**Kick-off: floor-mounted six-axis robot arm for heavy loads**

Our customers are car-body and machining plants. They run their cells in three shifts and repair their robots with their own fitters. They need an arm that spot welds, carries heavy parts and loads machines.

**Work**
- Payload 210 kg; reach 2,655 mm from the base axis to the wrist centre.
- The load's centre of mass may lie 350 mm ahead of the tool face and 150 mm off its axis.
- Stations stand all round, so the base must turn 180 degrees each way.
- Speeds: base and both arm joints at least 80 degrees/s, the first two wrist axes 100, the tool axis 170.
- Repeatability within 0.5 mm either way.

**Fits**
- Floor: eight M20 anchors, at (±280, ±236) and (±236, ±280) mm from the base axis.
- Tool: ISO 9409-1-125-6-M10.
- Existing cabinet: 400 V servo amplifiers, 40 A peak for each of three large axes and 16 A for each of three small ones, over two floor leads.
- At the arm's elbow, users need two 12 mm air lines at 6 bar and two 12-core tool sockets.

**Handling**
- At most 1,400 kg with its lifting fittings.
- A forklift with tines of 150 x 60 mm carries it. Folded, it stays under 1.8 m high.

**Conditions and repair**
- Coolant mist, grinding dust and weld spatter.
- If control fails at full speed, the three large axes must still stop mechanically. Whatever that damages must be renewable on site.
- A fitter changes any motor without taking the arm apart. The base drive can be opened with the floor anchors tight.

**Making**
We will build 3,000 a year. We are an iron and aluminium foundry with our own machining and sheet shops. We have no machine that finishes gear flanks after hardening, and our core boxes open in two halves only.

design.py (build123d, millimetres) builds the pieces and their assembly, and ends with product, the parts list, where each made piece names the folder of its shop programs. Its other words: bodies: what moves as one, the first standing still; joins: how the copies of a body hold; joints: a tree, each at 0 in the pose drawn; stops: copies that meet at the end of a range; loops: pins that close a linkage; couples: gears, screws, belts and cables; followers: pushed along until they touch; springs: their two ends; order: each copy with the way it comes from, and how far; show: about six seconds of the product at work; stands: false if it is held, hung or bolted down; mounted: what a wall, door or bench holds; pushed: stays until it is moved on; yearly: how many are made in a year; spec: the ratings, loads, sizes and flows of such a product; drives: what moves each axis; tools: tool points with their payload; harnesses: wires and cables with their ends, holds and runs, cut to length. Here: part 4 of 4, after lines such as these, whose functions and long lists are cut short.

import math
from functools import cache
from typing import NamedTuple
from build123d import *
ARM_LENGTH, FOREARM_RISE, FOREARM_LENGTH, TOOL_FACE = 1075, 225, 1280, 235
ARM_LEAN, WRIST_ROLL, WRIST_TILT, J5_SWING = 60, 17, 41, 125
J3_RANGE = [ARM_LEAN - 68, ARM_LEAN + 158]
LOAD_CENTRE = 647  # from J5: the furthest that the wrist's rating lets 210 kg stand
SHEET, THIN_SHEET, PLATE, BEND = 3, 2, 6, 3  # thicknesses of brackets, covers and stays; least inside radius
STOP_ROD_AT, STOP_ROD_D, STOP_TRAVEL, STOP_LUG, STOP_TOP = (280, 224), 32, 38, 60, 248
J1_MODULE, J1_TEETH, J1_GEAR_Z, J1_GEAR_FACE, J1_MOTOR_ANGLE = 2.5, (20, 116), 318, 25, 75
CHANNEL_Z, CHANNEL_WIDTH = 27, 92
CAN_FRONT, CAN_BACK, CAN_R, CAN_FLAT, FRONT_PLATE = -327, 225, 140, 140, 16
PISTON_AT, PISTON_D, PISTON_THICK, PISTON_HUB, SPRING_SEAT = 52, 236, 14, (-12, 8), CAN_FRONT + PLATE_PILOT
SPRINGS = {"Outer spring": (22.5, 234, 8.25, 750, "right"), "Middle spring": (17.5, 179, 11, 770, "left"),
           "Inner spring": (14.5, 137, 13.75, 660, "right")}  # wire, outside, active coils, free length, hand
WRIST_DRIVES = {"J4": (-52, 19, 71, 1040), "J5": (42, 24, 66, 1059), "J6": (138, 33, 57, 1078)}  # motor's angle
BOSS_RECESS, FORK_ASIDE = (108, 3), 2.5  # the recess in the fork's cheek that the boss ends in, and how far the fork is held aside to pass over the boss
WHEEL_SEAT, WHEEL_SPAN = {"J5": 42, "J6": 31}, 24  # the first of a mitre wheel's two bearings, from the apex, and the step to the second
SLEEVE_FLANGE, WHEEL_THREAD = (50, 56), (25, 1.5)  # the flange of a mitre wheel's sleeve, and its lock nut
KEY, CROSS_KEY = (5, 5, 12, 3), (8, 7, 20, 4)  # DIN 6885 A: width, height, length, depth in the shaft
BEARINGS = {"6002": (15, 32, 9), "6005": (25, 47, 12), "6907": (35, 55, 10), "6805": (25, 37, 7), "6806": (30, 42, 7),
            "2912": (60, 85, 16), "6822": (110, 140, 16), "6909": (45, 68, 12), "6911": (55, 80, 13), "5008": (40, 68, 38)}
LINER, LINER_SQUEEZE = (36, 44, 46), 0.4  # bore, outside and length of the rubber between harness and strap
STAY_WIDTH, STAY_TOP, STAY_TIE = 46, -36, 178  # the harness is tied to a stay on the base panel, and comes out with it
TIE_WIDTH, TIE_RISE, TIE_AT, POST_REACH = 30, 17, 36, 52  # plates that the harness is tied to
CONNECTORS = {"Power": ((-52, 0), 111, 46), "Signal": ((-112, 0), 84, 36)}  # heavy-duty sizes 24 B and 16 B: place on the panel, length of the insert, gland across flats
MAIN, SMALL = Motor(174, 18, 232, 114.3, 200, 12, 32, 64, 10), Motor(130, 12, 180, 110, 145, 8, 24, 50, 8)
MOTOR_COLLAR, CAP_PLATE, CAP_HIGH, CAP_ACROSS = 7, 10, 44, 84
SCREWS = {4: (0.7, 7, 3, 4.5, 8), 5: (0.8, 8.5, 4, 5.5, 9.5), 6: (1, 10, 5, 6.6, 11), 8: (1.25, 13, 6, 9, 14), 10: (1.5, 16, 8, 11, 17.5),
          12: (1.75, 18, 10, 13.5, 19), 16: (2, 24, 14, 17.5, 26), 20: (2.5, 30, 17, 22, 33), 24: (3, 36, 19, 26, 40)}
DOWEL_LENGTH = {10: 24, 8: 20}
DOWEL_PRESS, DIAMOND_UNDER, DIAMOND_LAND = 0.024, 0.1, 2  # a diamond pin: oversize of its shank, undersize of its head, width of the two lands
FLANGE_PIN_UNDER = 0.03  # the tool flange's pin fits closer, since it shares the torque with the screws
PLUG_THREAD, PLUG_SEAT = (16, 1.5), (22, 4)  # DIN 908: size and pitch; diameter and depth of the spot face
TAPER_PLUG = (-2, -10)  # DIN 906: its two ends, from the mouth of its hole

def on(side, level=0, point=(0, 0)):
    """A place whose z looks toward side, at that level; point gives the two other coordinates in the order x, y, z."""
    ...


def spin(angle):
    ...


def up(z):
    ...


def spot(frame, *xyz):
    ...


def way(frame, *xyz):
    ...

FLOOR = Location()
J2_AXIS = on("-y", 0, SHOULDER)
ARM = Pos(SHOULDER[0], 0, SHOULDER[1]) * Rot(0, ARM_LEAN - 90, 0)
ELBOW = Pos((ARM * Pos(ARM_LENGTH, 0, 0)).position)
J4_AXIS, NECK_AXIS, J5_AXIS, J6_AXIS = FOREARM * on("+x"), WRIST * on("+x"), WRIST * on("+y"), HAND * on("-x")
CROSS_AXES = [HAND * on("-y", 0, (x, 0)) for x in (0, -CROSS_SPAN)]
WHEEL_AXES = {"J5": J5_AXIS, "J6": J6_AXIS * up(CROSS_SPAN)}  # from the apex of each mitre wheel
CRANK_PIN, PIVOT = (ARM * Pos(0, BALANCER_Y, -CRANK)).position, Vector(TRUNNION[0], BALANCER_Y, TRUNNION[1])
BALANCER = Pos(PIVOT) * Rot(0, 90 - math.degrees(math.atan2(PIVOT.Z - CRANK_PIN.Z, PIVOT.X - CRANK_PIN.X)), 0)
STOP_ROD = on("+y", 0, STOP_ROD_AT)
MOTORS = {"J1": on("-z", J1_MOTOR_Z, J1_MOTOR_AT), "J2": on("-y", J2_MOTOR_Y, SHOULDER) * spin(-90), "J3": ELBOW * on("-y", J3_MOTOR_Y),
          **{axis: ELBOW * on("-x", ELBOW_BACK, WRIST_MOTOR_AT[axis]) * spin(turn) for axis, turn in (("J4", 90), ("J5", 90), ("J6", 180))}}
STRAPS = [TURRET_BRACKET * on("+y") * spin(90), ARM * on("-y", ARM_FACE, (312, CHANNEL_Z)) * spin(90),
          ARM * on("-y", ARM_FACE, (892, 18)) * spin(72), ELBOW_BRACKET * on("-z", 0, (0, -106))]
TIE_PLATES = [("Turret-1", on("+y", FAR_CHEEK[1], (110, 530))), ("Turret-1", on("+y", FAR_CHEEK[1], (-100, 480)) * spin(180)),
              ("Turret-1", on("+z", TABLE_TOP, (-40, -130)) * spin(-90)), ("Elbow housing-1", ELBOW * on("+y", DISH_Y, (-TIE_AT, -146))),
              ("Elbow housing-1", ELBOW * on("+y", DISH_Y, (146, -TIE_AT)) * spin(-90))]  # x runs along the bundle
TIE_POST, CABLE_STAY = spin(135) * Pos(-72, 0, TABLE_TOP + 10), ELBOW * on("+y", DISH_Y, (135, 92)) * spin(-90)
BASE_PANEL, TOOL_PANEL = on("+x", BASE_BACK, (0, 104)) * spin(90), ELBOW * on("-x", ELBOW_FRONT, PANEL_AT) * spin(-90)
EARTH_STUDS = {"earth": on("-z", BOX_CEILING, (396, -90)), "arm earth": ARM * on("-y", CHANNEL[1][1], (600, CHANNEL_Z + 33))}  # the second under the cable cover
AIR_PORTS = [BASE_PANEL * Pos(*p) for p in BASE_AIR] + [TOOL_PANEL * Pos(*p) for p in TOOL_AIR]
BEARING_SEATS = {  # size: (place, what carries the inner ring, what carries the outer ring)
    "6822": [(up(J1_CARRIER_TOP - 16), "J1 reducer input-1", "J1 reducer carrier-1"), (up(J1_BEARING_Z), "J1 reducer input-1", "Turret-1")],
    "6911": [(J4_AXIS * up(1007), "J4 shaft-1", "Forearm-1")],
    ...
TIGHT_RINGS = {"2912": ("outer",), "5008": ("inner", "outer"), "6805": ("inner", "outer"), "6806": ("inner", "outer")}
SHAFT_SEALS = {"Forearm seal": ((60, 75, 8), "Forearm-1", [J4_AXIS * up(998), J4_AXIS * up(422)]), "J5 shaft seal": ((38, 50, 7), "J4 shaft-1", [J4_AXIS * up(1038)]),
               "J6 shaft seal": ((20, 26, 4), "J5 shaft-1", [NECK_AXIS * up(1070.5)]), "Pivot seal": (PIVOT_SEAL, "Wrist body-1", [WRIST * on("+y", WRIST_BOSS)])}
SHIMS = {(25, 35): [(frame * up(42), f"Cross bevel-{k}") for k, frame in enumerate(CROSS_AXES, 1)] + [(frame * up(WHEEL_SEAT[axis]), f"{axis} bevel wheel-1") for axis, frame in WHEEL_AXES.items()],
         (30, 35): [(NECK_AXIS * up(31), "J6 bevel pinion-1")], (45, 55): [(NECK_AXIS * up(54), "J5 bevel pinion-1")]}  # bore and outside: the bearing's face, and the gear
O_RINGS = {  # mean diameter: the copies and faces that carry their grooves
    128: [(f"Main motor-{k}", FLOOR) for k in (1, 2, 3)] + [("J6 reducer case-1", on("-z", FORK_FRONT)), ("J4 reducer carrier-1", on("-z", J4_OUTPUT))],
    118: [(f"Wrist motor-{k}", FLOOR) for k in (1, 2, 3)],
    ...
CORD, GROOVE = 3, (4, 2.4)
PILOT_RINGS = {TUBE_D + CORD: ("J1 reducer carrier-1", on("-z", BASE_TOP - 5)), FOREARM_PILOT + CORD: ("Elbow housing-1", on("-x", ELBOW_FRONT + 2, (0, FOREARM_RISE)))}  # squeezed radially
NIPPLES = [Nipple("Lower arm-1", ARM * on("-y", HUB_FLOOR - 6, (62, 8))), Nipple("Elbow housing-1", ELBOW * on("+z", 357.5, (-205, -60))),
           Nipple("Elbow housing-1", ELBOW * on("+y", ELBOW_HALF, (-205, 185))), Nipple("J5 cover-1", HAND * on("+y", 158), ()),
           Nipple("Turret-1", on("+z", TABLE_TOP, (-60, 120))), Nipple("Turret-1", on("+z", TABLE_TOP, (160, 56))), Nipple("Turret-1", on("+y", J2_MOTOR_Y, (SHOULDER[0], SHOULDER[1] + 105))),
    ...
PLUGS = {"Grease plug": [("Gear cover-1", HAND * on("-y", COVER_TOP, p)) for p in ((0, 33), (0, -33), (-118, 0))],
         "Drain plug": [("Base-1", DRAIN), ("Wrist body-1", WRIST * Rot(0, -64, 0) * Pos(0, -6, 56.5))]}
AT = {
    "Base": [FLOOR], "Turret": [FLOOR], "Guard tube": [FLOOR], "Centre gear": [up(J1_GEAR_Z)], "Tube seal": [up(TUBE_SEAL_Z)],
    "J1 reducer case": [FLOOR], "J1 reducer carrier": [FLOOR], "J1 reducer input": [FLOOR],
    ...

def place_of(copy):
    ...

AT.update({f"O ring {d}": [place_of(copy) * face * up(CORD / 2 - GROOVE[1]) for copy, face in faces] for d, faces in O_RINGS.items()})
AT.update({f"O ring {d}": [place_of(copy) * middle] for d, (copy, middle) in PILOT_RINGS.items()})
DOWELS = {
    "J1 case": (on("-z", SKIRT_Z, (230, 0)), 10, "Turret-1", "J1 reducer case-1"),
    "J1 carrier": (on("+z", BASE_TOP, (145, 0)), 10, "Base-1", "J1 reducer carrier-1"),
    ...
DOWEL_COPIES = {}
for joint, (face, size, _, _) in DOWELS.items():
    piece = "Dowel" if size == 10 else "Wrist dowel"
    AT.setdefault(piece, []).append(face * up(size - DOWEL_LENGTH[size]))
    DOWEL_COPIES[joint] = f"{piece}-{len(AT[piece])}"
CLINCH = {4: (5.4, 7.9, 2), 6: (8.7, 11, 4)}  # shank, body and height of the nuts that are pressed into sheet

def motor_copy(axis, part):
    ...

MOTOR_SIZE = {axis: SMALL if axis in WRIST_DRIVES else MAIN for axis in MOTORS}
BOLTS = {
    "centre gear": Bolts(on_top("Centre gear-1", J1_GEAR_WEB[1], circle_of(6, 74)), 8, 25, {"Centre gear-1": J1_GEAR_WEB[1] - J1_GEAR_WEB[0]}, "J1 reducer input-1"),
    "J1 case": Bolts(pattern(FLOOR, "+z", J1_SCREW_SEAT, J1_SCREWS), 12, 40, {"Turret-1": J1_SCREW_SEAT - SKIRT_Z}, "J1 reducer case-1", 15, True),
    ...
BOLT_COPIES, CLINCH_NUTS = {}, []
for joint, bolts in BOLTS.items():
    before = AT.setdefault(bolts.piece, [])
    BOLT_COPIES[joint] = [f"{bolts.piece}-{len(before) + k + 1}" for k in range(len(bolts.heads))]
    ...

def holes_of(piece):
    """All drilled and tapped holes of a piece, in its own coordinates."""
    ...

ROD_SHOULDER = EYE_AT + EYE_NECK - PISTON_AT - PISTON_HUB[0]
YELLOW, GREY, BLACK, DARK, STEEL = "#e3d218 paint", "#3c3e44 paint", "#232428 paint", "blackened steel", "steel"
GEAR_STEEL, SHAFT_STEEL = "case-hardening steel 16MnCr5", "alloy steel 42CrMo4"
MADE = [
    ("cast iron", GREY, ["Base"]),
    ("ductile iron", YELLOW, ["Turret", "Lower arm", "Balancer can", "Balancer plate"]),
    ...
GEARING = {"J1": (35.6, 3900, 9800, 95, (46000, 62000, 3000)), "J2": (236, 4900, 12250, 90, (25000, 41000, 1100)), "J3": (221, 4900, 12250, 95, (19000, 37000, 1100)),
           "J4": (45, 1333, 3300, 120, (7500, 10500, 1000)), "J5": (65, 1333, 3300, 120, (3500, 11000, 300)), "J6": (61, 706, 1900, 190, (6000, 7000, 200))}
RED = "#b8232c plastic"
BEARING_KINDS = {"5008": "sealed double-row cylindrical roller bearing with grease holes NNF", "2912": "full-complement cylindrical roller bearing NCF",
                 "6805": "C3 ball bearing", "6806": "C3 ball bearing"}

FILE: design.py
BOUGHT = {
    **{f"{axis} reducer {part}": dict(bought=f"{'hollow ' * (axis in ('J1', 'J4'))}cycloidal reducer {g[1]} N m, ratio {g[0]}, with main bearings and oil seal", material=SHAFT_STEEL, grams=grams,
                                      finish=YELLOW if part == "case" and axis in ("J2", "J3") else STEEL if part == "input" else BLACK)
       for axis, g in GEARING.items() for part, grams in zip(("case", "carrier", "input"), g[4])},
    **{f"{size} {part}": dict(bought=name, finish=finish, grams=mass, material="PBT-GF30" if finish == RED else "steel C45")
       for size, name, grams in (("Main", "AC servo motor 400 V 5.5 kW, 30 N m at 18 A, peak 66 N m at 40 A, 4000 rpm, with 90 V brake and absolute encoder", (19500, 8500, 900)),
                                 ("Wrist", "AC servo motor 400 V 2.7 kW, 12 N m at 7.5 A, peak 25 N m at 16 A, 4000 rpm, with 90 V brake and absolute encoder", (8000, 3200, 600)))
       for part, finish, mass in zip(("motor", "rotor", "encoder"), (BLACK, STEEL, RED), grams)},
    **{f"Bearing {size} {ring}": dict(bought=f"{BEARING_KINDS.get(size, 'ball bearing')} {size}, {d} x {outside} x {width}", material="bearing steel 100Cr6", finish=STEEL, grams=round((outside ** 2 - d ** 2) * width / 480))
       for size, (d, outside, width) in BEARINGS.items() for ring in ("inner", "outer")},
    **{f"O ring {d}": dict(bought=f"ORING {d - CORD}x{CORD}", material="rubber NBR") for d in O_RINGS | PILOT_RINGS},
    **{f"Clinch nut M{size}": dict(bought=f"CLINCH M{size}") for size in CLINCH},
    **{b.piece: dict(bought=f"ISO4762 M{b.size}x{b.length}", finish=YELLOW if b.painted else DARK) for b in BOLTS.values() if not b.washer},
    **{b.piece: dict(bought=f"socket cap screw M{b.size} x {b.length}, class 12.9, with captive washer 300 HV", material="bolt steel 23MnB4", finish=YELLOW if b.painted else DARK) for b in BOLTS.values() if b.washer},
    **{piece: dict(bought="radial shaft seal {} x {} x {}".format(*size), material="rubber FKM", finish="black rubber") for piece, (size, _, _) in SHAFT_SEALS.items()},
    **{f"Shim {bore}": dict(bought=f"shim ring {bore} x {outside}, 0.3 to 0.7 thick in steps of 0.05", material="spring steel", finish=STEEL) for bore, outside in SHIMS},
    **{piece: dict(bought=f"diamond locating dowel pin {size}x{DOWEL_LENGTH[size]}, hardened steel, head {size - under:g}", material="bearing steel 100Cr6", finish=STEEL)
       for piece, size, under in (("Dowel", 10, DIAMOND_UNDER), ("Wrist dowel", 8, DIAMOND_UNDER), ("Flange dowel", 10, FLANGE_PIN_UNDER))},
    "Set screw": dict(bought="ISO4026 M8x10"),
    "Thrust washer": dict(bought="steel-backed PTFE thrust washer 20 x 36 x 1.5", material="sintered bronze", finish="bronze", grams=6),  # leaves the three shafts 0.5 of end float
    "Tube seal": dict(bought="radial shaft seal DIN 3760 A 90 x 110 x 12", material="rubber NBR", finish="black rubber", grams=60),
    "Bush": dict(bought="steel-backed PTFE bush ISO 3547 40 x 44 x 25", material="sintered bronze", finish="bronze", grams=50),  # the material is that of its lining
    "Trunnion bush": dict(bought="flanged bronze bush with grease pockets ISO 3547 40 x 44 x 20", material="phosphor bronze", finish="bronze", grams=58),
    "Wiper": dict(bought="press-in rod wiper 40 x 50 x 5", material="rubber NBR", finish="black rubber", grams=10),
    **{piece: dict(bought="parallel key DIN 6885 A {} x {} x {}".format(*size), material="steel C45", finish=STEEL) for piece, size in (("Key", KEY), ("Cross key", CROSS_KEY))},
    "End washer": dict(bought="shaft end washer 9 x 30 x 3", material="steel C45", finish=DARK, grams=15),
    "Piston nut": dict(bought="locking nut ISO 7042 M24", material="steel C45", finish=DARK, grams=110),
    "Lock nut": dict(bought="bearing lock nut KM9 M45 x 1.5", material="steel C45", finish=STEEL, grams=120),
    "Wheel nut": dict(bought="bearing lock nut KM5 M25 x 1.5", material="steel C45", finish=STEEL, grams=25),
    "Eyebolt": dict(bought="eyebolt DIN 580 M16", material="steel C45", finish=DARK, grams=280),
    "Buffer": dict(bought="rubber stop buffer 56 x 20 with M10 stud", material="rubber NR", finish="black rubber", grams=110),
    "Elbow buffer": dict(bought="polyurethane stop buffer 30 x 30 with M8 stud", material="TPU", finish="black rubber", grams=36),
    "Stop ring": dict(bought="polyurethane buffer ring 32 x 43 x 8", material="TPU", finish="black rubber", grams=7),
    "Strap liner": dict(bought="slit rubber cable sleeve {} x {} x {}".format(*LINER), material="rubber NBR", finish="black rubber", grams=30),
    "Grease nipple": dict(bought="grease nipple DIN 71412 A M8", material="steel C45", finish=DARK, grams=6),
    "Grease plug": dict(bought="collar screw plug DIN 908 M16 x 1.5 with captive sealing ring", material="steel C45", finish=YELLOW, grams=24),
    "Drain plug": dict(bought="taper screw plug DIN 906 M16 x 1.5", material="steel C45", finish=DARK, grams=10),
    **{f"{kind} {part}": dict(bought=f"heavy-duty {shell}, {contacts}", material="aluminium A380", finish=finish, grams=grams + extra)
       for kind, contacts, extra in (("Power", "size 24 B, modular: 12 crimp contacts 40 A 830 V for 6 mm2, 12 of 16 A 500 V, 12 of 10 A 250 V, and two earth terminals", 110),
                                     ("Signal", "size 16 B, 72 crimp contacts 10 A 250 V", 0))
       for part, shell, finish, grams in (("socket", "panel socket", "#6a6d72 paint", 260), ("hood", "hood plug with screen gland", "#55585e paint", 380))},
    "Battery box": dict(bought="panel battery holder with four D cells, 6 V, and a 0.5 A resettable fuse", material="ABS", finish="black plastic", grams=700),
    "Tool socket": dict(bought="tool signal panel socket, 12 pins and screen", material="aluminium A380", finish="#b4b4ac paint", grams=110),
    "Earth stud": dict(bought="earth stud M6 with toothed lock washer and nut", material="brass C360", finish="nickel", grams=9),
    "Grommet": dict(bought="push-in cable grommet for an 80 mm bore", material="rubber NBR", finish="black rubber", grams=20),
    "Bulkhead nut": dict(bought="bulkhead lock nut M16 x 1.5", material="brass C360", finish="nickel", grams=9),
    "Air coupling": dict(bought="bulkhead air coupling for 12 mm hose", material="brass C360", finish="nickel", grams=45),
}


def thread(male, d, pitch, start, end):
    return {"male": male, "d": d, "pitch": pitch, "from": [0, 0, start], "to": [0, 0, end]}


THREADS = {"Piston nut": [thread(False, 24, 3, 0, 21.5)], "Lock nut": [thread(False, 45, 1.5, 0, 10)], "Eyebolt": [thread(True, 16, 2, 0, -27)],
           "Buffer": [thread(True, 10, 1.5, 0, -16)], "Grease nipple": [thread(True, 8, 1.25, 0, -6)], "Grease plug": [thread(True, *PLUG_THREAD, -PLUG_SEAT[1], -PLUG_SEAT[1] - 11)],
           "Drain plug": [thread(True, *PLUG_THREAD, *TAPER_PLUG)],
           "Elbow buffer": [thread(True, 8, 1.25, 0, -11)], "Wheel nut": [thread(False, *WHEEL_THREAD, 0, 7)],
           **{f"{axis} bevel wheel": [thread(True, *WHEEL_THREAD, z + WHEEL_SPAN + 10, z + WHEEL_SPAN + 21)] for axis, z in WHEEL_SEAT.items()},
           **{b.piece: [thread(True, b.size, SCREWS[b.size][0], 0, -b.reach)] for b in BOLTS.values() if b.washer},
           "Air coupling": [thread(True, 16, 1.5, 0, -14)], "Bulkhead nut": [thread(False, 16, 1.5, 0, 5)], "Earth stud": [thread(True, 6, 1, 0, -10)],
           "Balancer rod": [thread(True, 24, 3, ROD_SHOULDER - 6, ROD_SHOULDER - 30), thread(True, 24, 3, 16, 45)], "J5 bevel pinion": [thread(True, 45, 1.5, 160, 174)]}
for piece in AT:
    THREADS[piece] = THREADS.get(piece, []) + [{"male": False, "d": h.d, "pitch": h.pitch, "from": spot(h.at, 0, 0, 0), "to": spot(h.at, 0, 0, -h.thread)}
                                               for h in holes_of(piece) if h.thread and (piece in BOUGHT or piece == "Rod eye")]
PIECES = {name: dict(folder=name.lower().replace(" ", "_"), material=material, finish=finish) for material, finish, names in MADE for name in names} | BOUGHT
PIECES = {name: entry | ({"threads": THREADS[name]} if THREADS[name] else {}) for name, entry in PIECES.items()}


def every(*pieces):
    return [f"{piece}-{k + 1}" for piece in pieces for k in range(len(AT[piece]))]


# ---- Bodies and joins
BODIES = {
    "base": every("Base", "Guard tube", "J1 reducer carrier", "Eyebolt", "Base panel", "Power socket", "Signal socket", "Power hood", "Signal hood", "Battery box", "Grommet",
                  "Stop rod", "Stop ring", "Crush tube", "Panel stay", "Base pan") + ["Set screw-2", "Set screw-3", "Earth stud-1"],
    "J1 stop": ["Stop block-1"],
    "turret": every("Turret", "J1 reducer case", "J2 reducer case", "Tube seal", "Fork pocket", "Motor cover", "Motor cover lid", "Turret bracket", "Rear bracket", "Buffer", "Trunnion pin", "Tie post", "Stop dog")
              + ["Strap-1", "Set screw-4"] + [motor_copy(axis, part) for axis in ("J1", "J2") for part in ("motor", "encoder")],
    "lower arm": every("Lower arm", "J2 reducer carrier", "J3 reducer carrier", "Cable cover", "Crank pin", "Crank sleeve") + ["Strap-2", "Strap-3", "Earth stud-2"],
    "upper arm": every("Elbow housing", "J3 reducer case", "Forearm", "J4 reducer case", "Elbow bracket", "Elbow guard", "Motor guard", "Tool panel", "Tool socket", "Wrist motor", "Wrist encoder", "Cable stay", "Elbow buffer")
                 + ["Strap-4", "Main motor-3", "Main encoder-3"],
    "wrist": every("Wrist body", "J4 reducer carrier", "J5 reducer carrier", "Neck sleeve", "J5 sleeve"),
    "fork": every("Wrist fork", "J5 reducer case", "J6 reducer case", "J5 cover", "Gear cover", "Cross sleeve", "J6 sleeve"),
    "flange": every("Tool flange", "J6 reducer carrier") + ["Flange dowel-1"],
    "balancer": every("Balancer can", "Balancer plate", "Balancer cover", "Rod guide", "Wiper", "Bush", "Trunnion bush", *SPRINGS),
    "balancer rod": every("Balancer rod", "Piston", "Piston nut", "Rod eye") + ["Set screw-1"],
    "centre gear": every("Centre gear", "J1 reducer input"),
    "J1 rotor": ["Main rotor-1", "J1 pinion-1"], "J2 rotor": ["Main rotor-2", "J2 reducer input-1"], "J3 rotor": ["Main rotor-3", "J3 reducer input-1"],
    **{f"{axis} rotor": [f"Wrist rotor-{k}", f"{axis} pinion-1"] + [f"End washer-{k - 1}"] * (k > 1) for k, axis in enumerate(WRIST_DRIVES, 1)},
    "J4 shaft": every("J4 shaft", "J4 wheel", "J4 reducer input") + ["Key-1"],
    "J5 shaft": every("J5 shaft", "J5 wheel", "J5 bevel pinion", "Neck spacer", "Lock nut") + ["Key-2"],
    "J6 shaft": every("J6 shaft", "J6 wheel", "J6 bevel pinion", "Thrust washer") + ["Key-3"],
    **{f"{axis} input": every(f"{axis} bevel wheel", f"{axis} reducer input") + [f"Wheel spacer-{k}", f"Wheel nut-{k}"] for k, axis in enumerate(WHEEL_AXES, 1)},
    **{f"cross shaft {k}": [f"Cross bevel-{k}", f"Cross spacer-{k}", f"Cross gear-{k}", f"Cross key-{k}", f"End washer-{k + 2}"] for k in (1, 2)},
}
BODY_OF = {copy: body for body, copies in BODIES.items() for copy in copies}
RING_SEATS = [(f"Bearing {size} {ring}-{k}", host) for size, seats in BEARING_SEATS.items() for k, seat in enumerate(seats, 1) for ring, host in zip(("inner", "outer"), seat[1:])]
RINGS = [(f"O ring {d}-{k}", copy) for d, faces in O_RINGS.items() for k, (copy, _) in enumerate(faces, 1)] + [(f"O ring {d}-1", copy) for d, (copy, _) in PILOT_RINGS.items()]
LINED = list(zip(every("Strap liner"), every("Strap")))
FITTINGS = [(f"{piece}-{k}", host) for piece, table in (("Grease nipple", NIPPLES), *PLUGS.items()) for k, (host, *_) in enumerate(table, 1)]
RIDERS = ([(f"{piece}-{k}", "Base-1" if k < 3 else "Elbow housing-1") for piece in ("Air coupling", "Bulkhead nut") for k in (1, 2, 3, 4)]
          + [(f"Tie plate-{k}", host) for k, (host, _) in enumerate(TIE_PLATES, 1)])
RIDERS += [(f"Shim {bore}-{k}", host) for (bore, _), gears in SHIMS.items() for k, (_, host) in enumerate(gears, 1)]
PRESSED = CLINCH_NUTS + [(copy, host) for piece, (_, host, _) in SHAFT_SEALS.items() for copy in every(piece)] + [(copy, DOWELS[joint][2]) for joint, copy in DOWEL_COPIES.items()]
for small, host in RING_SEATS + PRESSED + FITTINGS + RIDERS + RINGS + LINED + [(screw, BOLTS[joint].into) for joint, screws in BOLT_COPIES.items() for screw in screws]:
    BODIES[BODY_OF[host]].append(small)

PRESSED += [(ring, host) for ring, host in RING_SEATS if ring.split()[2].startswith(TIGHT_RINGS.get(ring.split()[1], "inner"))]
PRESSED += [(copy, host) for piece, host in (("Trunnion bush", "Balancer can-1"), ("Bush", "Rod guide-1"), ("Wiper", "Rod guide-1"), ("Tube seal", "Turret-1"), ("Grommet", "Guard tube-1"),
                                             ("Stop ring", "Stop rod-1")) for copy in every(piece)]
JOINS = [[copy, host, "press"] for copy, host in PRESSED] + [[f"{axis} wheel-1", f"{axis} shaft-1", "press"] for axis in WRIST_DRIVES] + [
    *[[f"Cross gear-{k}", f"Cross bevel-{k}", "press"] for k in (1, 2)], ["Flange dowel-1", "Tool flange-1", "press"],
    *[[f"O ring {d}-1", host, "press"] for d, (host, _) in PILOT_RINGS.items()],  # squeezed by a fifth in their bores
    *[[f"Stop ring-{k + pair}", f"Crush tube-{k}", "press"] for k in (1, 2) for pair in (0, 2)],
    *[[liner, strap, "clamp"] for liner, strap in LINED],
    ["Motor cover lid-1", "Motor cover-1", "weld"],  # TIG corner seam
]


# ---- Joints and drives
def hinge(name, parent, body, frame, limits=None, z=0):
    return {"name": name, "type": "hinge", "on": parent, "moves": body, "at": spot(frame, 0, 0, z), "axis": way(frame, 0, 0, 1)} | ({"range": limits} if limits else {})


JOINTS = [
    hinge("J1", "base", "turret", FLOOR, [-180, 180], 255),
    hinge("J2", "turret", "lower arm", J2_AXIS, [ARM_LEAN - 60, ARM_LEAN + 76], 145),
    hinge("J3", "lower arm", "upper arm", ELBOW * on("+y"), J3_RANGE, -120),
    hinge("J4", "upper arm", "wrist", J4_AXIS, [WRIST_ROLL - 360, WRIST_ROLL + 360], 330),
    hinge("J5", "wrist", "fork", J5_AXIS, [WRIST_TILT - J5_SWING, WRIST_TILT + J5_SWING], 90),
    hinge("J6", "fork", "flange", J6_AXIS, [-360, 360], 180),
    {"name": "J1 stop", "type": "slide", "on": "base", "moves": "J1 stop", "at": spot(STOP_ROD, 0, 0, 0), "axis": [0, 1, 0], "range": [-STOP_TRAVEL, STOP_TRAVEL]},
    hinge("balancer", "turret", "balancer", BALANCER * on("+y"), [-2, 39]),
    {"name": "balancer rod", "type": "slide", "on": "balancer", "moves": "balancer rod", "at": spot(BALANCER, 0, 0, CAN_FRONT - 15), "axis": way(BALANCER, 0, 0, 1), "range": [-69, 138]},
    hinge("centre gear", "turret", "centre gear", FLOOR, z=J1_GEAR_Z),
    *[hinge(f"{axis} rotor", BODY_OF[motor_copy(axis, "motor")], f"{axis} rotor", frame, z=-60) for axis, frame in MOTORS.items()],
    hinge("J4 shaft", "upper arm", "J4 shaft", J4_AXIS, z=1013),
    hinge("J5 shaft", "wrist", "J5 shaft", J4_AXIS, z=110),
    hinge("J6 shaft", "wrist", "J6 shaft", J4_AXIS, z=33),
    hinge("J5 input", "wrist", "J5 input", J5_AXIS, z=50),
    *[hinge(f"cross shaft {k}", "fork", f"cross shaft {k}", frame, z=72) for k, frame in enumerate(CROSS_AXES, 1)],
    hinge("J6 input", "fork", "J6 input", J6_AXIS, z=150),
]


def couple(follows, drive, ratio, *between):
    return {"follows": follows, "drive": drive, "ratio": ratio, "between": list(between)} | ({"unit": True} if "reducer" in between[0] else {})


COUPLES = [
    *[couple(follows, axis, sign * GEARING[axis][0], f"{axis} reducer input-1", f"{axis} reducer {'case' if axis == 'J5' else 'carrier'}-1")
      for axis, follows, sign in (("J1", "centre gear", -1), ("J2", "J2 rotor", 1), ("J3", "J3 rotor", 1), ("J4", "J4 shaft", 1), ("J5", "J5 input", -1), ("J6", "J6 input", 1))],
    couple("J1 rotor", "centre gear", J1_TEETH[1] / J1_TEETH[0], "J1 pinion-1", "Centre gear-1"),
    couple("J5 shaft", "J5 input", -1, "J5 bevel pinion-1", "J5 bevel wheel-1"),
    couple("cross shaft 2", "J6 input", -1, "Cross bevel-2", "J6 bevel wheel-1"),
    couple("cross shaft 1", "cross shaft 2", -1, "Cross gear-1", "Cross gear-2"),
    couple("J6 shaft", "cross shaft 1", -1, "J6 bevel pinion-1", "Cross bevel-1"),
    *[couple(f"{axis} rotor", f"{axis} shaft", wheel / pinion, f"{axis} pinion-1", f"{axis} wheel-1") for axis, (_, pinion, wheel, _) in WRIST_DRIVES.items()],
]
# Weight and 210 kg at its furthest centre ask up to 5.15 kN m of J3 and, after the balancer, 5.9 of J2: within the motors' steady torque, and under half the peak.
# The reducers' 4.9 kN m is the mean torque of their rated life, not a limit.
# The wrist's shafts pass through the axes before them, so the controller turns the J5 motor with J4 too, and the J6 motor with J4 and J5.
# Each couple gives its ratio with those axes at rest, and "with" names the nearer one
DRIVES = [{"joint": axis, "by": [motor_copy(axis, "motor"), motor_copy(axis, "rotor")], "rated": g[1], "peak": g[2], "speed": g[3], "brake": True}
          | {"J5": {"with": "J4"}, "J6": {"with": "J5"}}.get(axis, {}) for axis, g in GEARING.items()]


# ---- Order of assembly
def put(copies, frame=None, travel=0):
    """A step: the copies come in along frame's z, from its negative side if travel is negative."""
    copies = [copies] if isinstance(copies, str) else copies
    return {"put": copies} | ({"from": way(frame, 0, 0, travel), "travel": abs(travel)} if travel else {})


def fit(copy, travel):
    return put(copy, place_of(copy), travel)


def screw(*joints):
    return [put(BOLT_COPIES[joint], BOLTS[joint].heads[0], BOLTS[joint].length + BOLTS[joint].sunk + 10) for joint in joints]


def screw_by_threes(joint):
    step, = screw(joint)
    return [step | {"put": step["put"][k:k + 3]} for k in range(0, len(step["put"]), 3)]


def with_nuts(sheet):
    return [put(sheet), *[fit(nut, 10) for nut, host in CLINCH_NUTS if host == sheet]]


def strap(k):
    return [put(copy, STRAPS[k - 1], 50) for copy in LINED[k - 1]] + screw(f"strap {k}")


def panel(name, sockets, ports, travel, *more):
    """A connector panel is fitted out aside, and then screwed on."""
    frame = place_of(f"{name}-1")
    return [group(name, *with_nuts(f"{name}-1"), *[step for copy in sockets for step in (fit(copy, 80), *screw(copy))],
                  *[fit(f"{piece}-{k}", 30) for k in ports for piece in ("Air coupling", "Bulkhead nut")], *more), put(f"@{name}", frame, travel), *screw(name.lower())]


def bearing(size, k, travel):
    return put([f"Bearing {size} {ring}-{k}" for ring in ("inner", "outer")], BEARING_SEATS[size][k - 1][0], travel)


def key(copy):
    return put(copy, place_of(copy) * on("+x"), 15)


def dowel(*joints):
    return [fit(DOWEL_COPIES[joint], 20) for joint in joints]


def group(name, *steps):
    return {"group": name, "steps": list(steps)}


def reducer(axis, *more):
    parts = [f"{axis} reducer {part}-1" for part in ("case", "carrier", "input")[:3 if axis in WRIST_DRIVES else 2]]
    return group(f"{axis} reducer", put(parts), *[fit(ring, 120) for ring, host in RINGS if host in parts], *more)


def motor(axis):
    if axis in ("J2", "J3"):
        gear = [fit(f"{axis} reducer input-1", 70), put(BOLT_COPIES[f"{axis} input"], MOTORS[axis], 110)]
    else:
        gear = [fit(f"{axis} pinion-1", 70), *[fit(f"End washer-{k}", 20) for k, name in enumerate(("J5", "J6"), 1) if name == axis], *screw(f"{axis} pinion")]
    parts = [motor_copy(axis, part) for part in ("motor", "rotor", "encoder")]
    return [group(f"{axis} motor", put(parts), *[fit(ring, 80) for ring, host in RINGS if host in parts], *gear), put(f"@{axis} motor", MOTORS[axis], -170), *screw(f"{axis} motor")]


def on_two_bearings(gear, k, spacer, sleeve):
    """Each bearing is pressed on by its inner ring, while the outer ring slides in the sleeve."""
    return [put(gear), fit(f"Shim 25-{k}", 100), bearing("6005", 2 * k - 1, 100), fit(spacer, 90), fit(sleeve, 100), bearing("6005", 2 * k, 70)]


def cross_shaft(k):
    return [group(f"cross shaft {k}", *on_two_bearings(f"Cross bevel-{k}", k, f"Cross spacer-{k}", f"Cross sleeve-{k}"), key(f"Cross key-{k}")),
            put(f"@cross shaft {k}", CROSS_AXES[0], 130), *screw(f"cross sleeve {k}")]


def mitre_wheel(axis, k):
    return [group(f"{axis} mitre wheel", *on_two_bearings(f"{axis} bevel wheel-1", k + 2, f"Wheel spacer-{k}", f"{axis} sleeve-1"), fit(f"Wheel nut-{k}", 55)),
            put(f"@{axis} mitre wheel", WHEEL_AXES[axis], 110), *screw(f"{axis} sleeve")]


ORDER = [
    group("base", put("Base-1"), fit("Guard tube-1", -420), *screw("guard tube"), fit("Grommet-1", -25), fit("Earth stud-1", 25), fit("Base pan-1", 30), *screw("base pan")), put("@base"),
    *[step for k in (1, 2) for step in (group(f"crush tube {k}", put(f"Crush tube-{k}"), fit(f"Stop ring-{k}", 20), fit(f"Stop ring-{k + 2}", -20)), put(f"@crush tube {k}", FLOOR, 70))],
    fit("Stop block-1", 70), fit("Stop rod-1", 430), fit("Set screw-2", 20), fit("Set screw-3", 20),
    # J1 is built, and opened, from above on the anchored base. The turret's screws are reached through holes in its table.
    *dowel("J1 carrier"), reducer("J1"), put("@J1 reducer", FLOOR, 220), *screw("J1 carrier"),
    group("centre gear", put("J1 reducer input-1"), bearing("6822", 1, -65), fit("Centre gear-1", 60), *screw("centre gear"), bearing("6822", 2, 30)), put("@centre gear", FLOOR, 170),
    group("turret", put("Turret-1"), fit("Tube seal-1", -120), *dowel("J1 case"), fit("Stop dog-1", -60), fit("Set screw-4", 20)), put("@turret", FLOOR, 170), *screw("J1 case"),
    fit("Eyebolt-1", 40), fit("Buffer-1", 30), fit("Buffer-2", 30), {"put": ["Grommet-2"], "path": [[0, 0, 40], [0, -80, 0], [0, 0, 480]]},
    {"put": ["Tie post-1"], "path": [[0, 0, 15], [0, -40, 0], [0, 0, 480]]}, *screw("tie post"),
    *[step for k in (1, 2, 3) for step in (fit(f"Tie plate-{k}", 20), *screw(f"tie plate {k}"))], *motor("J1"),
    *dowel("J2 case"), reducer("J2"), put("@J2 reducer", J2_AXIS, 300), *screw("J2 case"),
    group("lower arm", put("Lower arm-1"), *dowel("J2 hub", "J3 hub"), fit("Crank sleeve-1", -40), fit("Earth stud-2", 25)), put("@lower arm", J2_AXIS, 350), *screw("J2 hub"), *motor("J2"),
    # The balancer is closed in a press. Four M12 jacking screws in its floor then push the piston until the eye meets the crank, so that all three pins go in and come out unloaded.
    # The jacking screws are taken out before the cover goes on.
    group("balancer", put("Balancer can-1"), fit("Trunnion bush-1", -40), fit("Trunnion bush-2", -40),
          group("piston", put("Balancer rod-1"), fit("Piston-1", 70), fit("Piston nut-1", 40)), put("@piston", BALANCER, -450),
          *[fit(copy, -600) for copy in every(*SPRINGS)],
          group("front plate", put("Rod guide-1"), fit("Bush-1", -40), fit("Bush-2", -40), fit("Wiper-1", -20), fit("Balancer plate-1", -50), *screw("rod guide")),
          put("@front plate", BALANCER, -320), *screw("balancer plate"),
          group("rod eye", put("Rod eye-1"), bearing("5008", 1, 60), *[fit(copy, 20) for copy, host in FITTINGS if host == "Rod eye-1"]), put("@rod eye", BALANCER, -40), fit("Set screw-1", 20)),
    put("@balancer", BALANCER, 1100), fit("Trunnion pin-1", 70), fit("Trunnion pin-2", 70), fit("Crank pin-1", 150), *screw("Trunnion pin-1", "Trunnion pin-2", "crank sleeve", "Crank pin-1"),
    fit("Balancer cover-1", 20), *screw("balancer cover"),
    group("elbow", put("Elbow housing-1"), *dowel("J3 case", "forearm"), fit("Elbow buffer-1", 30), fit("Elbow buffer-2", 30), reducer("J3"), put("@J3 reducer", J2_AXIS, 130), *screw("J3 case"),
          fit("Tie plate-4", 20), fit("Tie plate-5", 20), fit("Cable stay-1", 20), *screw("tie plate 4", "tie plate 5", "cable stay")),
    put("@elbow", J2_AXIS, -150), *screw("J3 hub"), *motor("J3"), *[fit(ring, 20) for ring, host in RINGS if host == "Elbow housing-1"],
    # The forearm is built upright on its wrist. The shafts are lowered into it one by one, outermost first, each turned by its wheel until its spline drops in.
    group("forearm", put("Forearm-1"), fit("Forearm seal-1", 35), fit("Forearm seal-2", -90), *dowel("J4 case"),
          reducer("J4", *dowel("J4 output")), put("@J4 reducer", J4_AXIS, -70), *screw("J4 case"),
          group("wrist", put("Wrist body-1"), bearing("2912", 1, -30), fit("Pivot seal-1", -20),
                group("neck", put("J5 bevel pinion-1"),
                      group("J6 mitre pinion", put("J6 bevel pinion-1"), fit("Shim 30-1", 130), bearing("6806", 1, 130), bearing("6805", 1, 40)), put("@J6 mitre pinion", NECK_AXIS, -140),
                      fit("Shim 45-1", 140), bearing("6909", 1, 140), fit("Neck spacer-1", 130), fit("Neck sleeve-1", 140), bearing("6909", 2, 160), fit("Lock nut-1", 150)),
                put("@neck", NECK_AXIS, 300), *screw("neck sleeve"),
                {"put": ["Wrist fork-1"], "path": [[round(length * v, 4) for v in way(axis, 0, 0, 1)] for axis, length in ((J5_AXIS, -FORK_ASIDE), (J6_AXIS, 250))]},
                *dowel("J5 carrier", "J5 case", "J6 case"),
                *mitre_wheel("J5", 1), reducer("J5"), put("@J5 reducer", J5_AXIS, 110), *screw("J5 carrier"), fit("J5 cover-1", 20), *screw("J5 case"),
                *cross_shaft(1), *cross_shaft(2),
                *[step for k in (1, 2) for step in (fit(f"Cross gear-{k}", 40), fit(f"End washer-{k + 2}", 20), *screw(f"cross gear {k}"))],
                fit("Gear cover-1", 20), *screw("gear cover"),
                *mitre_wheel("J6", 2), reducer("J6"), put("@J6 reducer", J6_AXIS, 80), *screw("J6 case"),
                group("tool flange", put("Tool flange-1"), fit("Flange dowel-1", 20)), put("@tool flange", J6_AXIS, 25), *screw("tool flange")),
          put("@wrist", J4_AXIS, -40), *screw_by_threes("J4 output"),
          group("J4 shaft", put("J4 shaft-1"), bearing("6911", 1, 45), key("Key-1"), fit("J4 wheel-1", 30), fit("J5 shaft seal-1", 30)), put("@J4 shaft", J4_AXIS, 660),
          group("J5 shaft", put("J5 shaft-1"), bearing("6907", 1, 45), key("Key-2"), fit("J5 wheel-1", 30), fit("J6 shaft seal-1", 20)), put("@J5 shaft", J4_AXIS, 920),
          group("J6 shaft", put("J6 shaft-1"), fit("Thrust washer-1", 40), key("Key-3"), fit("J6 wheel-1", 40), bearing("6002", 1, 20)), put("@J6 shaft", J4_AXIS, 970)),
    put("@forearm", J4_AXIS, -120), *screw_by_threes("forearm"), *motor("J4"), *motor("J5"), *motor("J6"),
    *[fit(copy, 20) for copy, host in FITTINGS if host != "Rod eye-1"],
    put("Rear bracket-1", J2_AXIS, 20), group("elbow bracket", *with_nuts("Elbow bracket-1")), put("@elbow bracket", J2_AXIS, 30), *screw("rear bracket", "elbow bracket"),
    group("turret bracket", *with_nuts("Turret bracket-1"), *strap(1)),  # closed round the laid harness
    put("@turret bracket", J2_AXIS, 70), *screw("turret bracket"),
    *strap(2), *strap(3), *strap(4),
    fit("Cable cover-1", 20), fit("Elbow guard-1", 60), put("Motor guard-1", J2_AXIS, -90), *screw("cable cover", "elbow guard", "motor guard"),
    # The base panel is pinned and tied outside the base. The harness's loose turn lets it come 350 mm out again, with its stay and its tails.
    *panel("Base panel", every("Power socket", "Signal socket", "Battery box"), (1, 2), 350,
           group("panel stay", *with_nuts("Panel stay-1")), put("@panel stay", BASE_PANEL, -30), *screw("panel stay")),
    *panel("Tool panel", every("Tool socket"), (3, 4), 80),
    *[step for copy in every("Power hood", "Signal hood") for step in (fit(copy, 30), *screw(copy))],
    group("motor cover", put("Motor cover-1"), fit("Motor cover lid-1", 20)), put("@motor cover", J2_AXIS, -320), *screw("motor cover"),
    *[step for k in (1, 2, 3, 4) for step in (put(f"Fork pocket-{k}", place_of(f"Fork pocket-{k}") * on("+y"), 40), *screw(f"pocket {k}"))],
]


# ---- Wiring
def end(copy, by, frame, **more):
    """A plug or terminal whose way out is frame's z."""
    return {"on": copy, "by": by, "at": spot(frame, 0, 0, 0), "out": way(frame, 0, 0, 1)} | more


def motor_ends(axis):
    m, frame = MOTOR_SIZE[axis], MOTORS[axis]
    if m is MAIN:
        power, encoder = on("+x", m.across / 2 + 20, (0, 30 - m.length)), on("+x", CAP_ACROSS / 2 + 8, (0, -m.length - 28))
    else:
        power, encoder = on("-z", -m.length - CAP_PLATE, (m.across / 2 + 15, 0)), on("-z", -m.length - CAP_HIGH - 6, (22, 0))
    more = {"keyed": f"marked {axis}", "exit": MOTOR_TAILS[axis][0]}
    return {f"{axis} power": end(motor_copy(axis, "motor"), "M40 6" if m is MAIN else "M23 6", frame * power, **more), f"{axis} encoder": end(motor_copy(axis, "encoder"), "M12 8", frame * encoder, **more)}


def tie(copy, frame, bundle):
    """A tie round a bundle that lies on frame's xy plane, along its x."""
    return {"tie": copy, "at": spot(frame, 0, 0, bundle / 2), "along": way(frame, 1, 0, 0)}


def covered(cover, *via):
    return {"via": list(via), "cover": cover}


def at_elbow(*xyz):
    return spot(ELBOW, *xyz)


ARM_SLEEVE = "grey sleeve"
# Power contacts 1 to 12 are those of 40 A, 13 to 24 of 16 A, 25 to 36 of 10 A for the brakes; 37 and 38 are the frame's two earth terminals.
INSERTS = {"Power": dict(by="heavy-duty 38", amps=40, mm2=6), "Signal": dict(by="heavy-duty 72", amps=10)}
# axis: the way the cables leave its angled plugs, and the free lengths of the power and the encoder branch
MOTOR_TAILS = {"J1": ([0, -1, 0], 210, 315), "J2": ([1, 0, 0], 235, 315), "J3": ([0, 0, -1], 240, 330), "J4": ([0, 0, 1], 225, 290), "J5": ([0, 0, -1], 245, 190), "J6": ([0, 1, 0], 95, 140)}
MOTOR_WIRES = [("U", "red"), ("V", "white"), ("W", "black"), ("PE", "green-yellow"), ("BK+", "brown"), ("BK-", "blue")]
ENCODER_CORES = [("5V", "red", 0.3), ("0V", "black", 0.3), ("RD+", "white", 0.02), ("RD-", "green", 0.02), ("BAT+", "orange", 0.01), ("BAT-", "blue", 0.01), ("screen", "grey", 0)]  # three pairs and the drain wire
TOOL_COLOURS = "white brown green yellow grey pink blue red black violet orange white-blue".split()
TOOL_PINS = [len(MOTORS) * len(ENCODER_CORES) + k * (len(TOOL_COLOURS) + 1) for k in (0, 1)]  # signal contacts before each tool cable's first
# The harness is torsion grade (450 degrees each way in half a metre), and lies loose and greased in its sleeves. The cabinet earths the screens.
# Supply rails, from the controller's cabinet, which has their breakers and fuses, through the two base sockets:
#   400 V three-phase from one servo amplifier for each motor, at 1.65 N m/A and 85% through the gears:
#     J1 to J3 18 A without end (6.0 kN m at J2, 5.6 at J3), limited to 40 A (13.2 and 12.4 kN m), on 6 mm2 and 40 A contacts
#     J4 to J6 7.5 A without end, limited to 16 A, on 2.5 mm2 and 16 A contacts
#   90 V, 0.5 A for each brake, from the brake relay; the cabinet's stop circuit cuts amplifiers and relay, and the brakes close by their springs
#   5 V, 0.3 A for each encoder, with its serial pair to the servo card; 24 V, 1 A and signals for each tool socket
#   6 V from the battery box keeps the encoders' counts while the cabinet is off
ARM_HARNESS = {
    "name": "Arm", "after": "@elbow bracket",

    "ends": {
        **{kind.lower(): end("Base panel-1", frame=place_of(f"{kind} socket-1") * on("-z", -12), drawn=f"{kind} socket-1", fitted_in_place=True, **INSERTS[kind]) for kind in CONNECTORS},
        "battery": end("Battery box-1", "Micro-Fit 2x6", place_of("Battery box-1") * on("-z", -62), row=[0, 1, 0]),
        **{name: {"on": f"Earth stud-{k}", "by": "ring M6", "at": spot(stud, 0, 0, 4), "out": way(stud, -1, 0, 0), "row": way(stud, 0, 0, 1)} for k, (name, stud) in enumerate(EARTH_STUDS.items(), 1)},
        **{name: plug for axis in MOTORS for name, plug in motor_ends(axis).items()},
        **{f"tool {k}": end(f"Tool socket-{k}", "Micro-Fit 2x7", place_of(f"Tool socket-{k}") * on("-z", -8), row=[0, 1, 0], keyed="marked") for k in (1, 2)},
        **{f"air {k}": end(f"Air coupling-{k}", "fitting", port * on("-z", -14)) for k, port in enumerate(AIR_PORTS, 1)},
    },
    "holds": {
        **{name: tie(f"Tie plate-{k}", place_of(f"Tie plate-{k}") * Pos(TIE_AT, 0, TIE_RISE + SHEET), bundle)
           for k, (name, bundle) in enumerate((("J1", 15), ("J2", 15), ("table", 42), ("drum", 27), ("J3", 27)), 1)},
        "base": tie("Panel stay-1", BASE_PANEL * on("+y", STAY_TOP, (0, -STAY_TIE)) * spin(90), 42),
        "post": tie("Tie post-1", TIE_POST * on("+x", POST_REACH, (0, 22)), 46),
        "stay": tie("Cable stay-1", CABLE_STAY * Pos(64, 0, PLATE), 22),
        **{f"strap {k}": {"by": f"Strap liner-{k}", "at": spot(liner, 0, 0, LINER[2] / 2), "along": way(liner, 0, 0, 1)} for k, liner in enumerate(AT["Strap liner"], 1)},
        "channel": {"at": spot(ARM, 480, -270, CHANNEL_Z - 6), "along": way(ARM, 1, 0, 0)},
        "guard": {"by": "Elbow guard-1", "at": spot(place_of("Elbow guard-1"), 0, 12, 10), "along": [0, 0.62, -0.78]},  # it guides the harness and doesn't grip it
        "box": {"at": at_elbow(-205, -88, 58), "along": [0.2, 0.7, -0.65]},
    },
    "runs": [
        covered("sleeve", "power", 225, "base"), covered("ties", "signal", 245, "base"), covered("ties", "battery", 190, "base"), ["earth", 400, [330, -130, 120], [380, -130, 50], [400, -60, 50], "base"], ["air 1", 200, "base"], ["air 2", 198, "base"],
        covered("sleeve", "base", 1090, [160, 50, 90], [60, 180, 70], [-110, 175, 65], [-150, 35, 62], [-40, 0, 78], [0, 0, 165], [0, 0, 380], "post"),  # a loose turn in the base takes the twist of J1
        covered("sleeve", "post", 225, [10, 10, 490], [70, 34, 530], "J1"), covered("sleeve", "post", 200, [-20, 20, 490], [-70, 36, 484], "J2"),
        covered("sleeve", "post", 250, [-10, -35, 500], [-30, -95, 470], "table", 255, [-20, -240, 450], [-30, -296, 484], "strap 1"),
        covered(ARM_SLEEVE, "strap 1", 640, [-200, -340, 496], [-255, -360, 560], [-205, -345, 710], "strap 2"),
        covered(ARM_SLEEVE, "strap 2", 182, "channel", 425, spot(ARM, 680, -274, CHANNEL_Z - 6), "strap 3"), ["channel", 130, "arm earth"],
        covered(ARM_SLEEVE, "strap 3", 620, [560, -350, 1130], [600, -390, 1200], [544, -365, 1290], [469, -320, 1400], "strap 4"),
        covered(ARM_SLEEVE, "strap 4", 178, at_elbow(-215, -175, 220), "guard"),
        covered("ties", "guard", 95, at_elbow(-214, -118, 98), "box"),
        *[["box", length, name] for name, length in (("tool 1", 112), ("tool 2", 145), ("air 3", 200), ("air 4", 200))],
        covered("sleeve", "box", 392, at_elbow(-203, -32, 22), at_elbow(-175, 10, -10), at_elbow(-130, 10, -80), at_elbow(-70, -4, -135), "drum", 240, at_elbow(104, -8, -104), "J3", 165, at_elbow(139, -6, 96), "stay"),
        *[covered("sleeve", "stay" if axis in WRIST_DRIVES else axis, length, f"{axis} {plug}") for axis, (_, *tails) in MOTOR_TAILS.items() for plug, length in zip(("power", "encoder"), tails)],
    ],
    "wires": [
        *[["PE" if net == "PE" else f"{axis} {net}", f"power.{4 * k + pin if pin < 5 else 20 + 2 * k + pin}", f"{axis} power.{pin}",
           f"{0.5 if pin > 4 else 6 if m is MAIN else 2.5} mm2 flex 600 V {colour}", 0.5 if pin > 4 else 0 if pin == 4 else 18 if m is MAIN else 7.5]
          for k, (axis, m) in enumerate(MOTOR_SIZE.items()) for pin, (net, colour) in enumerate(MOTOR_WIRES, 1)],
        # Turret and elbow are earthed through their motors; straps and covers through their screws, under whose heads the coat is masked.
        *[["PE", f"power.{pin}", f"{name}.1", "6 mm2 flex 600 V green-yellow"] for pin, name in enumerate(EARTH_STUDS, 37)],
        *[[f"{axis} {net}", f"battery.{2 * k + pin}", f"signal.{len(ENCODER_CORES) * k + 4 + pin}", f"AWG24 flex {colour}", 0.01]  # in a twin crimp with the encoder cable's core
          for k, axis in enumerate(MOTORS) for pin, net, colour in ((1, "BAT+", "red"), (2, "BAT-", "black"))],
    ],
    "cables": [
        *[{"kind": "7x0.34 screened robot cable, three twisted pairs and drain wire", "d": 6.8, "from": "signal", "to": f"{axis} encoder",
           "cores": [[f"{axis} {net}", str(len(ENCODER_CORES) * k + pin), str(pin), colour, amps] for pin, (net, colour, amps) in enumerate(ENCODER_CORES, 1)]} for k, axis in enumerate(MOTORS)],
        *[{"kind": "13x0.25 screened robot cable, twelve cores and drain wire", "d": 8.5, "from": "signal", "to": f"tool {k}",
           "cores": [[f"TOOL{k} {pin}", str(before + pin), str(pin), colour, 1 if pin < 3 else 0.1] for pin, colour in enumerate(TOOL_COLOURS, 1)]
                    + [[f"TOOL{k} screen", str(before + 13), "13", "white-grey", 0]]} for k, before in enumerate(TOOL_PINS, 1)],
        *[{"kind": "grey PU hose 12x8", "d": 12, "from": f"air {k}", "to": f"air {k + 2}"} for k in (1, 2)],
    ],
}
FLOOR_CABLES = [
    {"name": f"{name} lead", "runs": [["hood", 855, [760, y - 60, 30], [900, y - 150, d / 2], "cabinet"]], "cables": [{"kind": kind, "d": d, "from": "hood", "to": "cabinet"}],
     "ends": {"hood": end(f"{name} socket-1", frame=place_of(f"{name} hood-1") * up(120), drawn=f"{name} hood-1", **INSERTS[name]),
              "cabinet": {"by": "open", "at": [1200, y - 490, d / 2], "out": [-0.6, 0.8, 0]}}}
    for (name, ((y, _), _, _)), kind, d in zip(CONNECTORS.items(), ("screened motor cable, 37 cores", "screened encoder and signal cable, 56 cores"), (32, 22))]

product = {
    "name": "Six-axis heavy payload robot arm",
    "yearly": 3000,
    "pieces": PIECES,
    "bodies": BODIES,
    "joins": JOINS,
    "joints": JOINTS,
    "loops": [{"between": ["balancer rod", "lower arm"], "at": list(CRANK_PIN), "axis": [0, 1, 0]}],
    "couples": COUPLES,
    "followers": [{"joint": "J1 stop", "between": ["Stop block-1", "Stop dog-1"], "pushed": True}],
    "stops": [{"joint": "J1 stop", "at": s * STOP_TRAVEL, "between": ["Stop block-1", f"Stop ring-{k}"]} for k, s in ((1, -1), (2, 1))],
    "drives": DRIVES,
    "springs": [{"copy": f"{name}-1", "from": ["balancer", spot(BALANCER, 0, 0, SPRING_SEAT)], "to": ["balancer rod", spot(BALANCER, 0, 0, PISTON_AT)]} for name in SPRINGS],
    "tools": [{"on": "Tool flange-1", "at": spot(J6_AXIS, 0, 0, TOOL_FACE), "payload_kg": 210}],
    "order": ORDER,
    "harnesses": [ARM_HARNESS, *FLOOR_CABLES],
    "show": [{"move": dict(zip(GEARING, pose)), "seconds": seconds} for pose, seconds in (
        ((35, 65, 60, 17, -49, 0), 1.3), ((35, 105, 75, 17, -19, 90), 1), ((-20, 60, 75, 107, 90, 180), 1.4), ((-75, 100, 70, 17, -19, 0), 1.4), ((0, 0, 0, 0, 0, 0), 1.5))],
    "stands": False,
    "mounted": ["Base-1"],  # on the user's eight M20 anchors, inside a guarded cell
    "spec": {"grams": 1255000,
             "mates": [["Tool flange-1", "PCD 125"]], "loads": [{"on": "Tool flange-1", "newtons": 2060, "way": [0, 0, -1], "at": spot(J6_AXIS, 0, 0, LOAD_CENTRE)}],
             "flows": [{"of": "air", "bar": 6, "in": spot(AIR_PORTS[k], 0, 0, 20), "out": spot(AIR_PORTS[k + 2], 0, 0, 20), "bore": 5} for k in (0, 1)]},
}
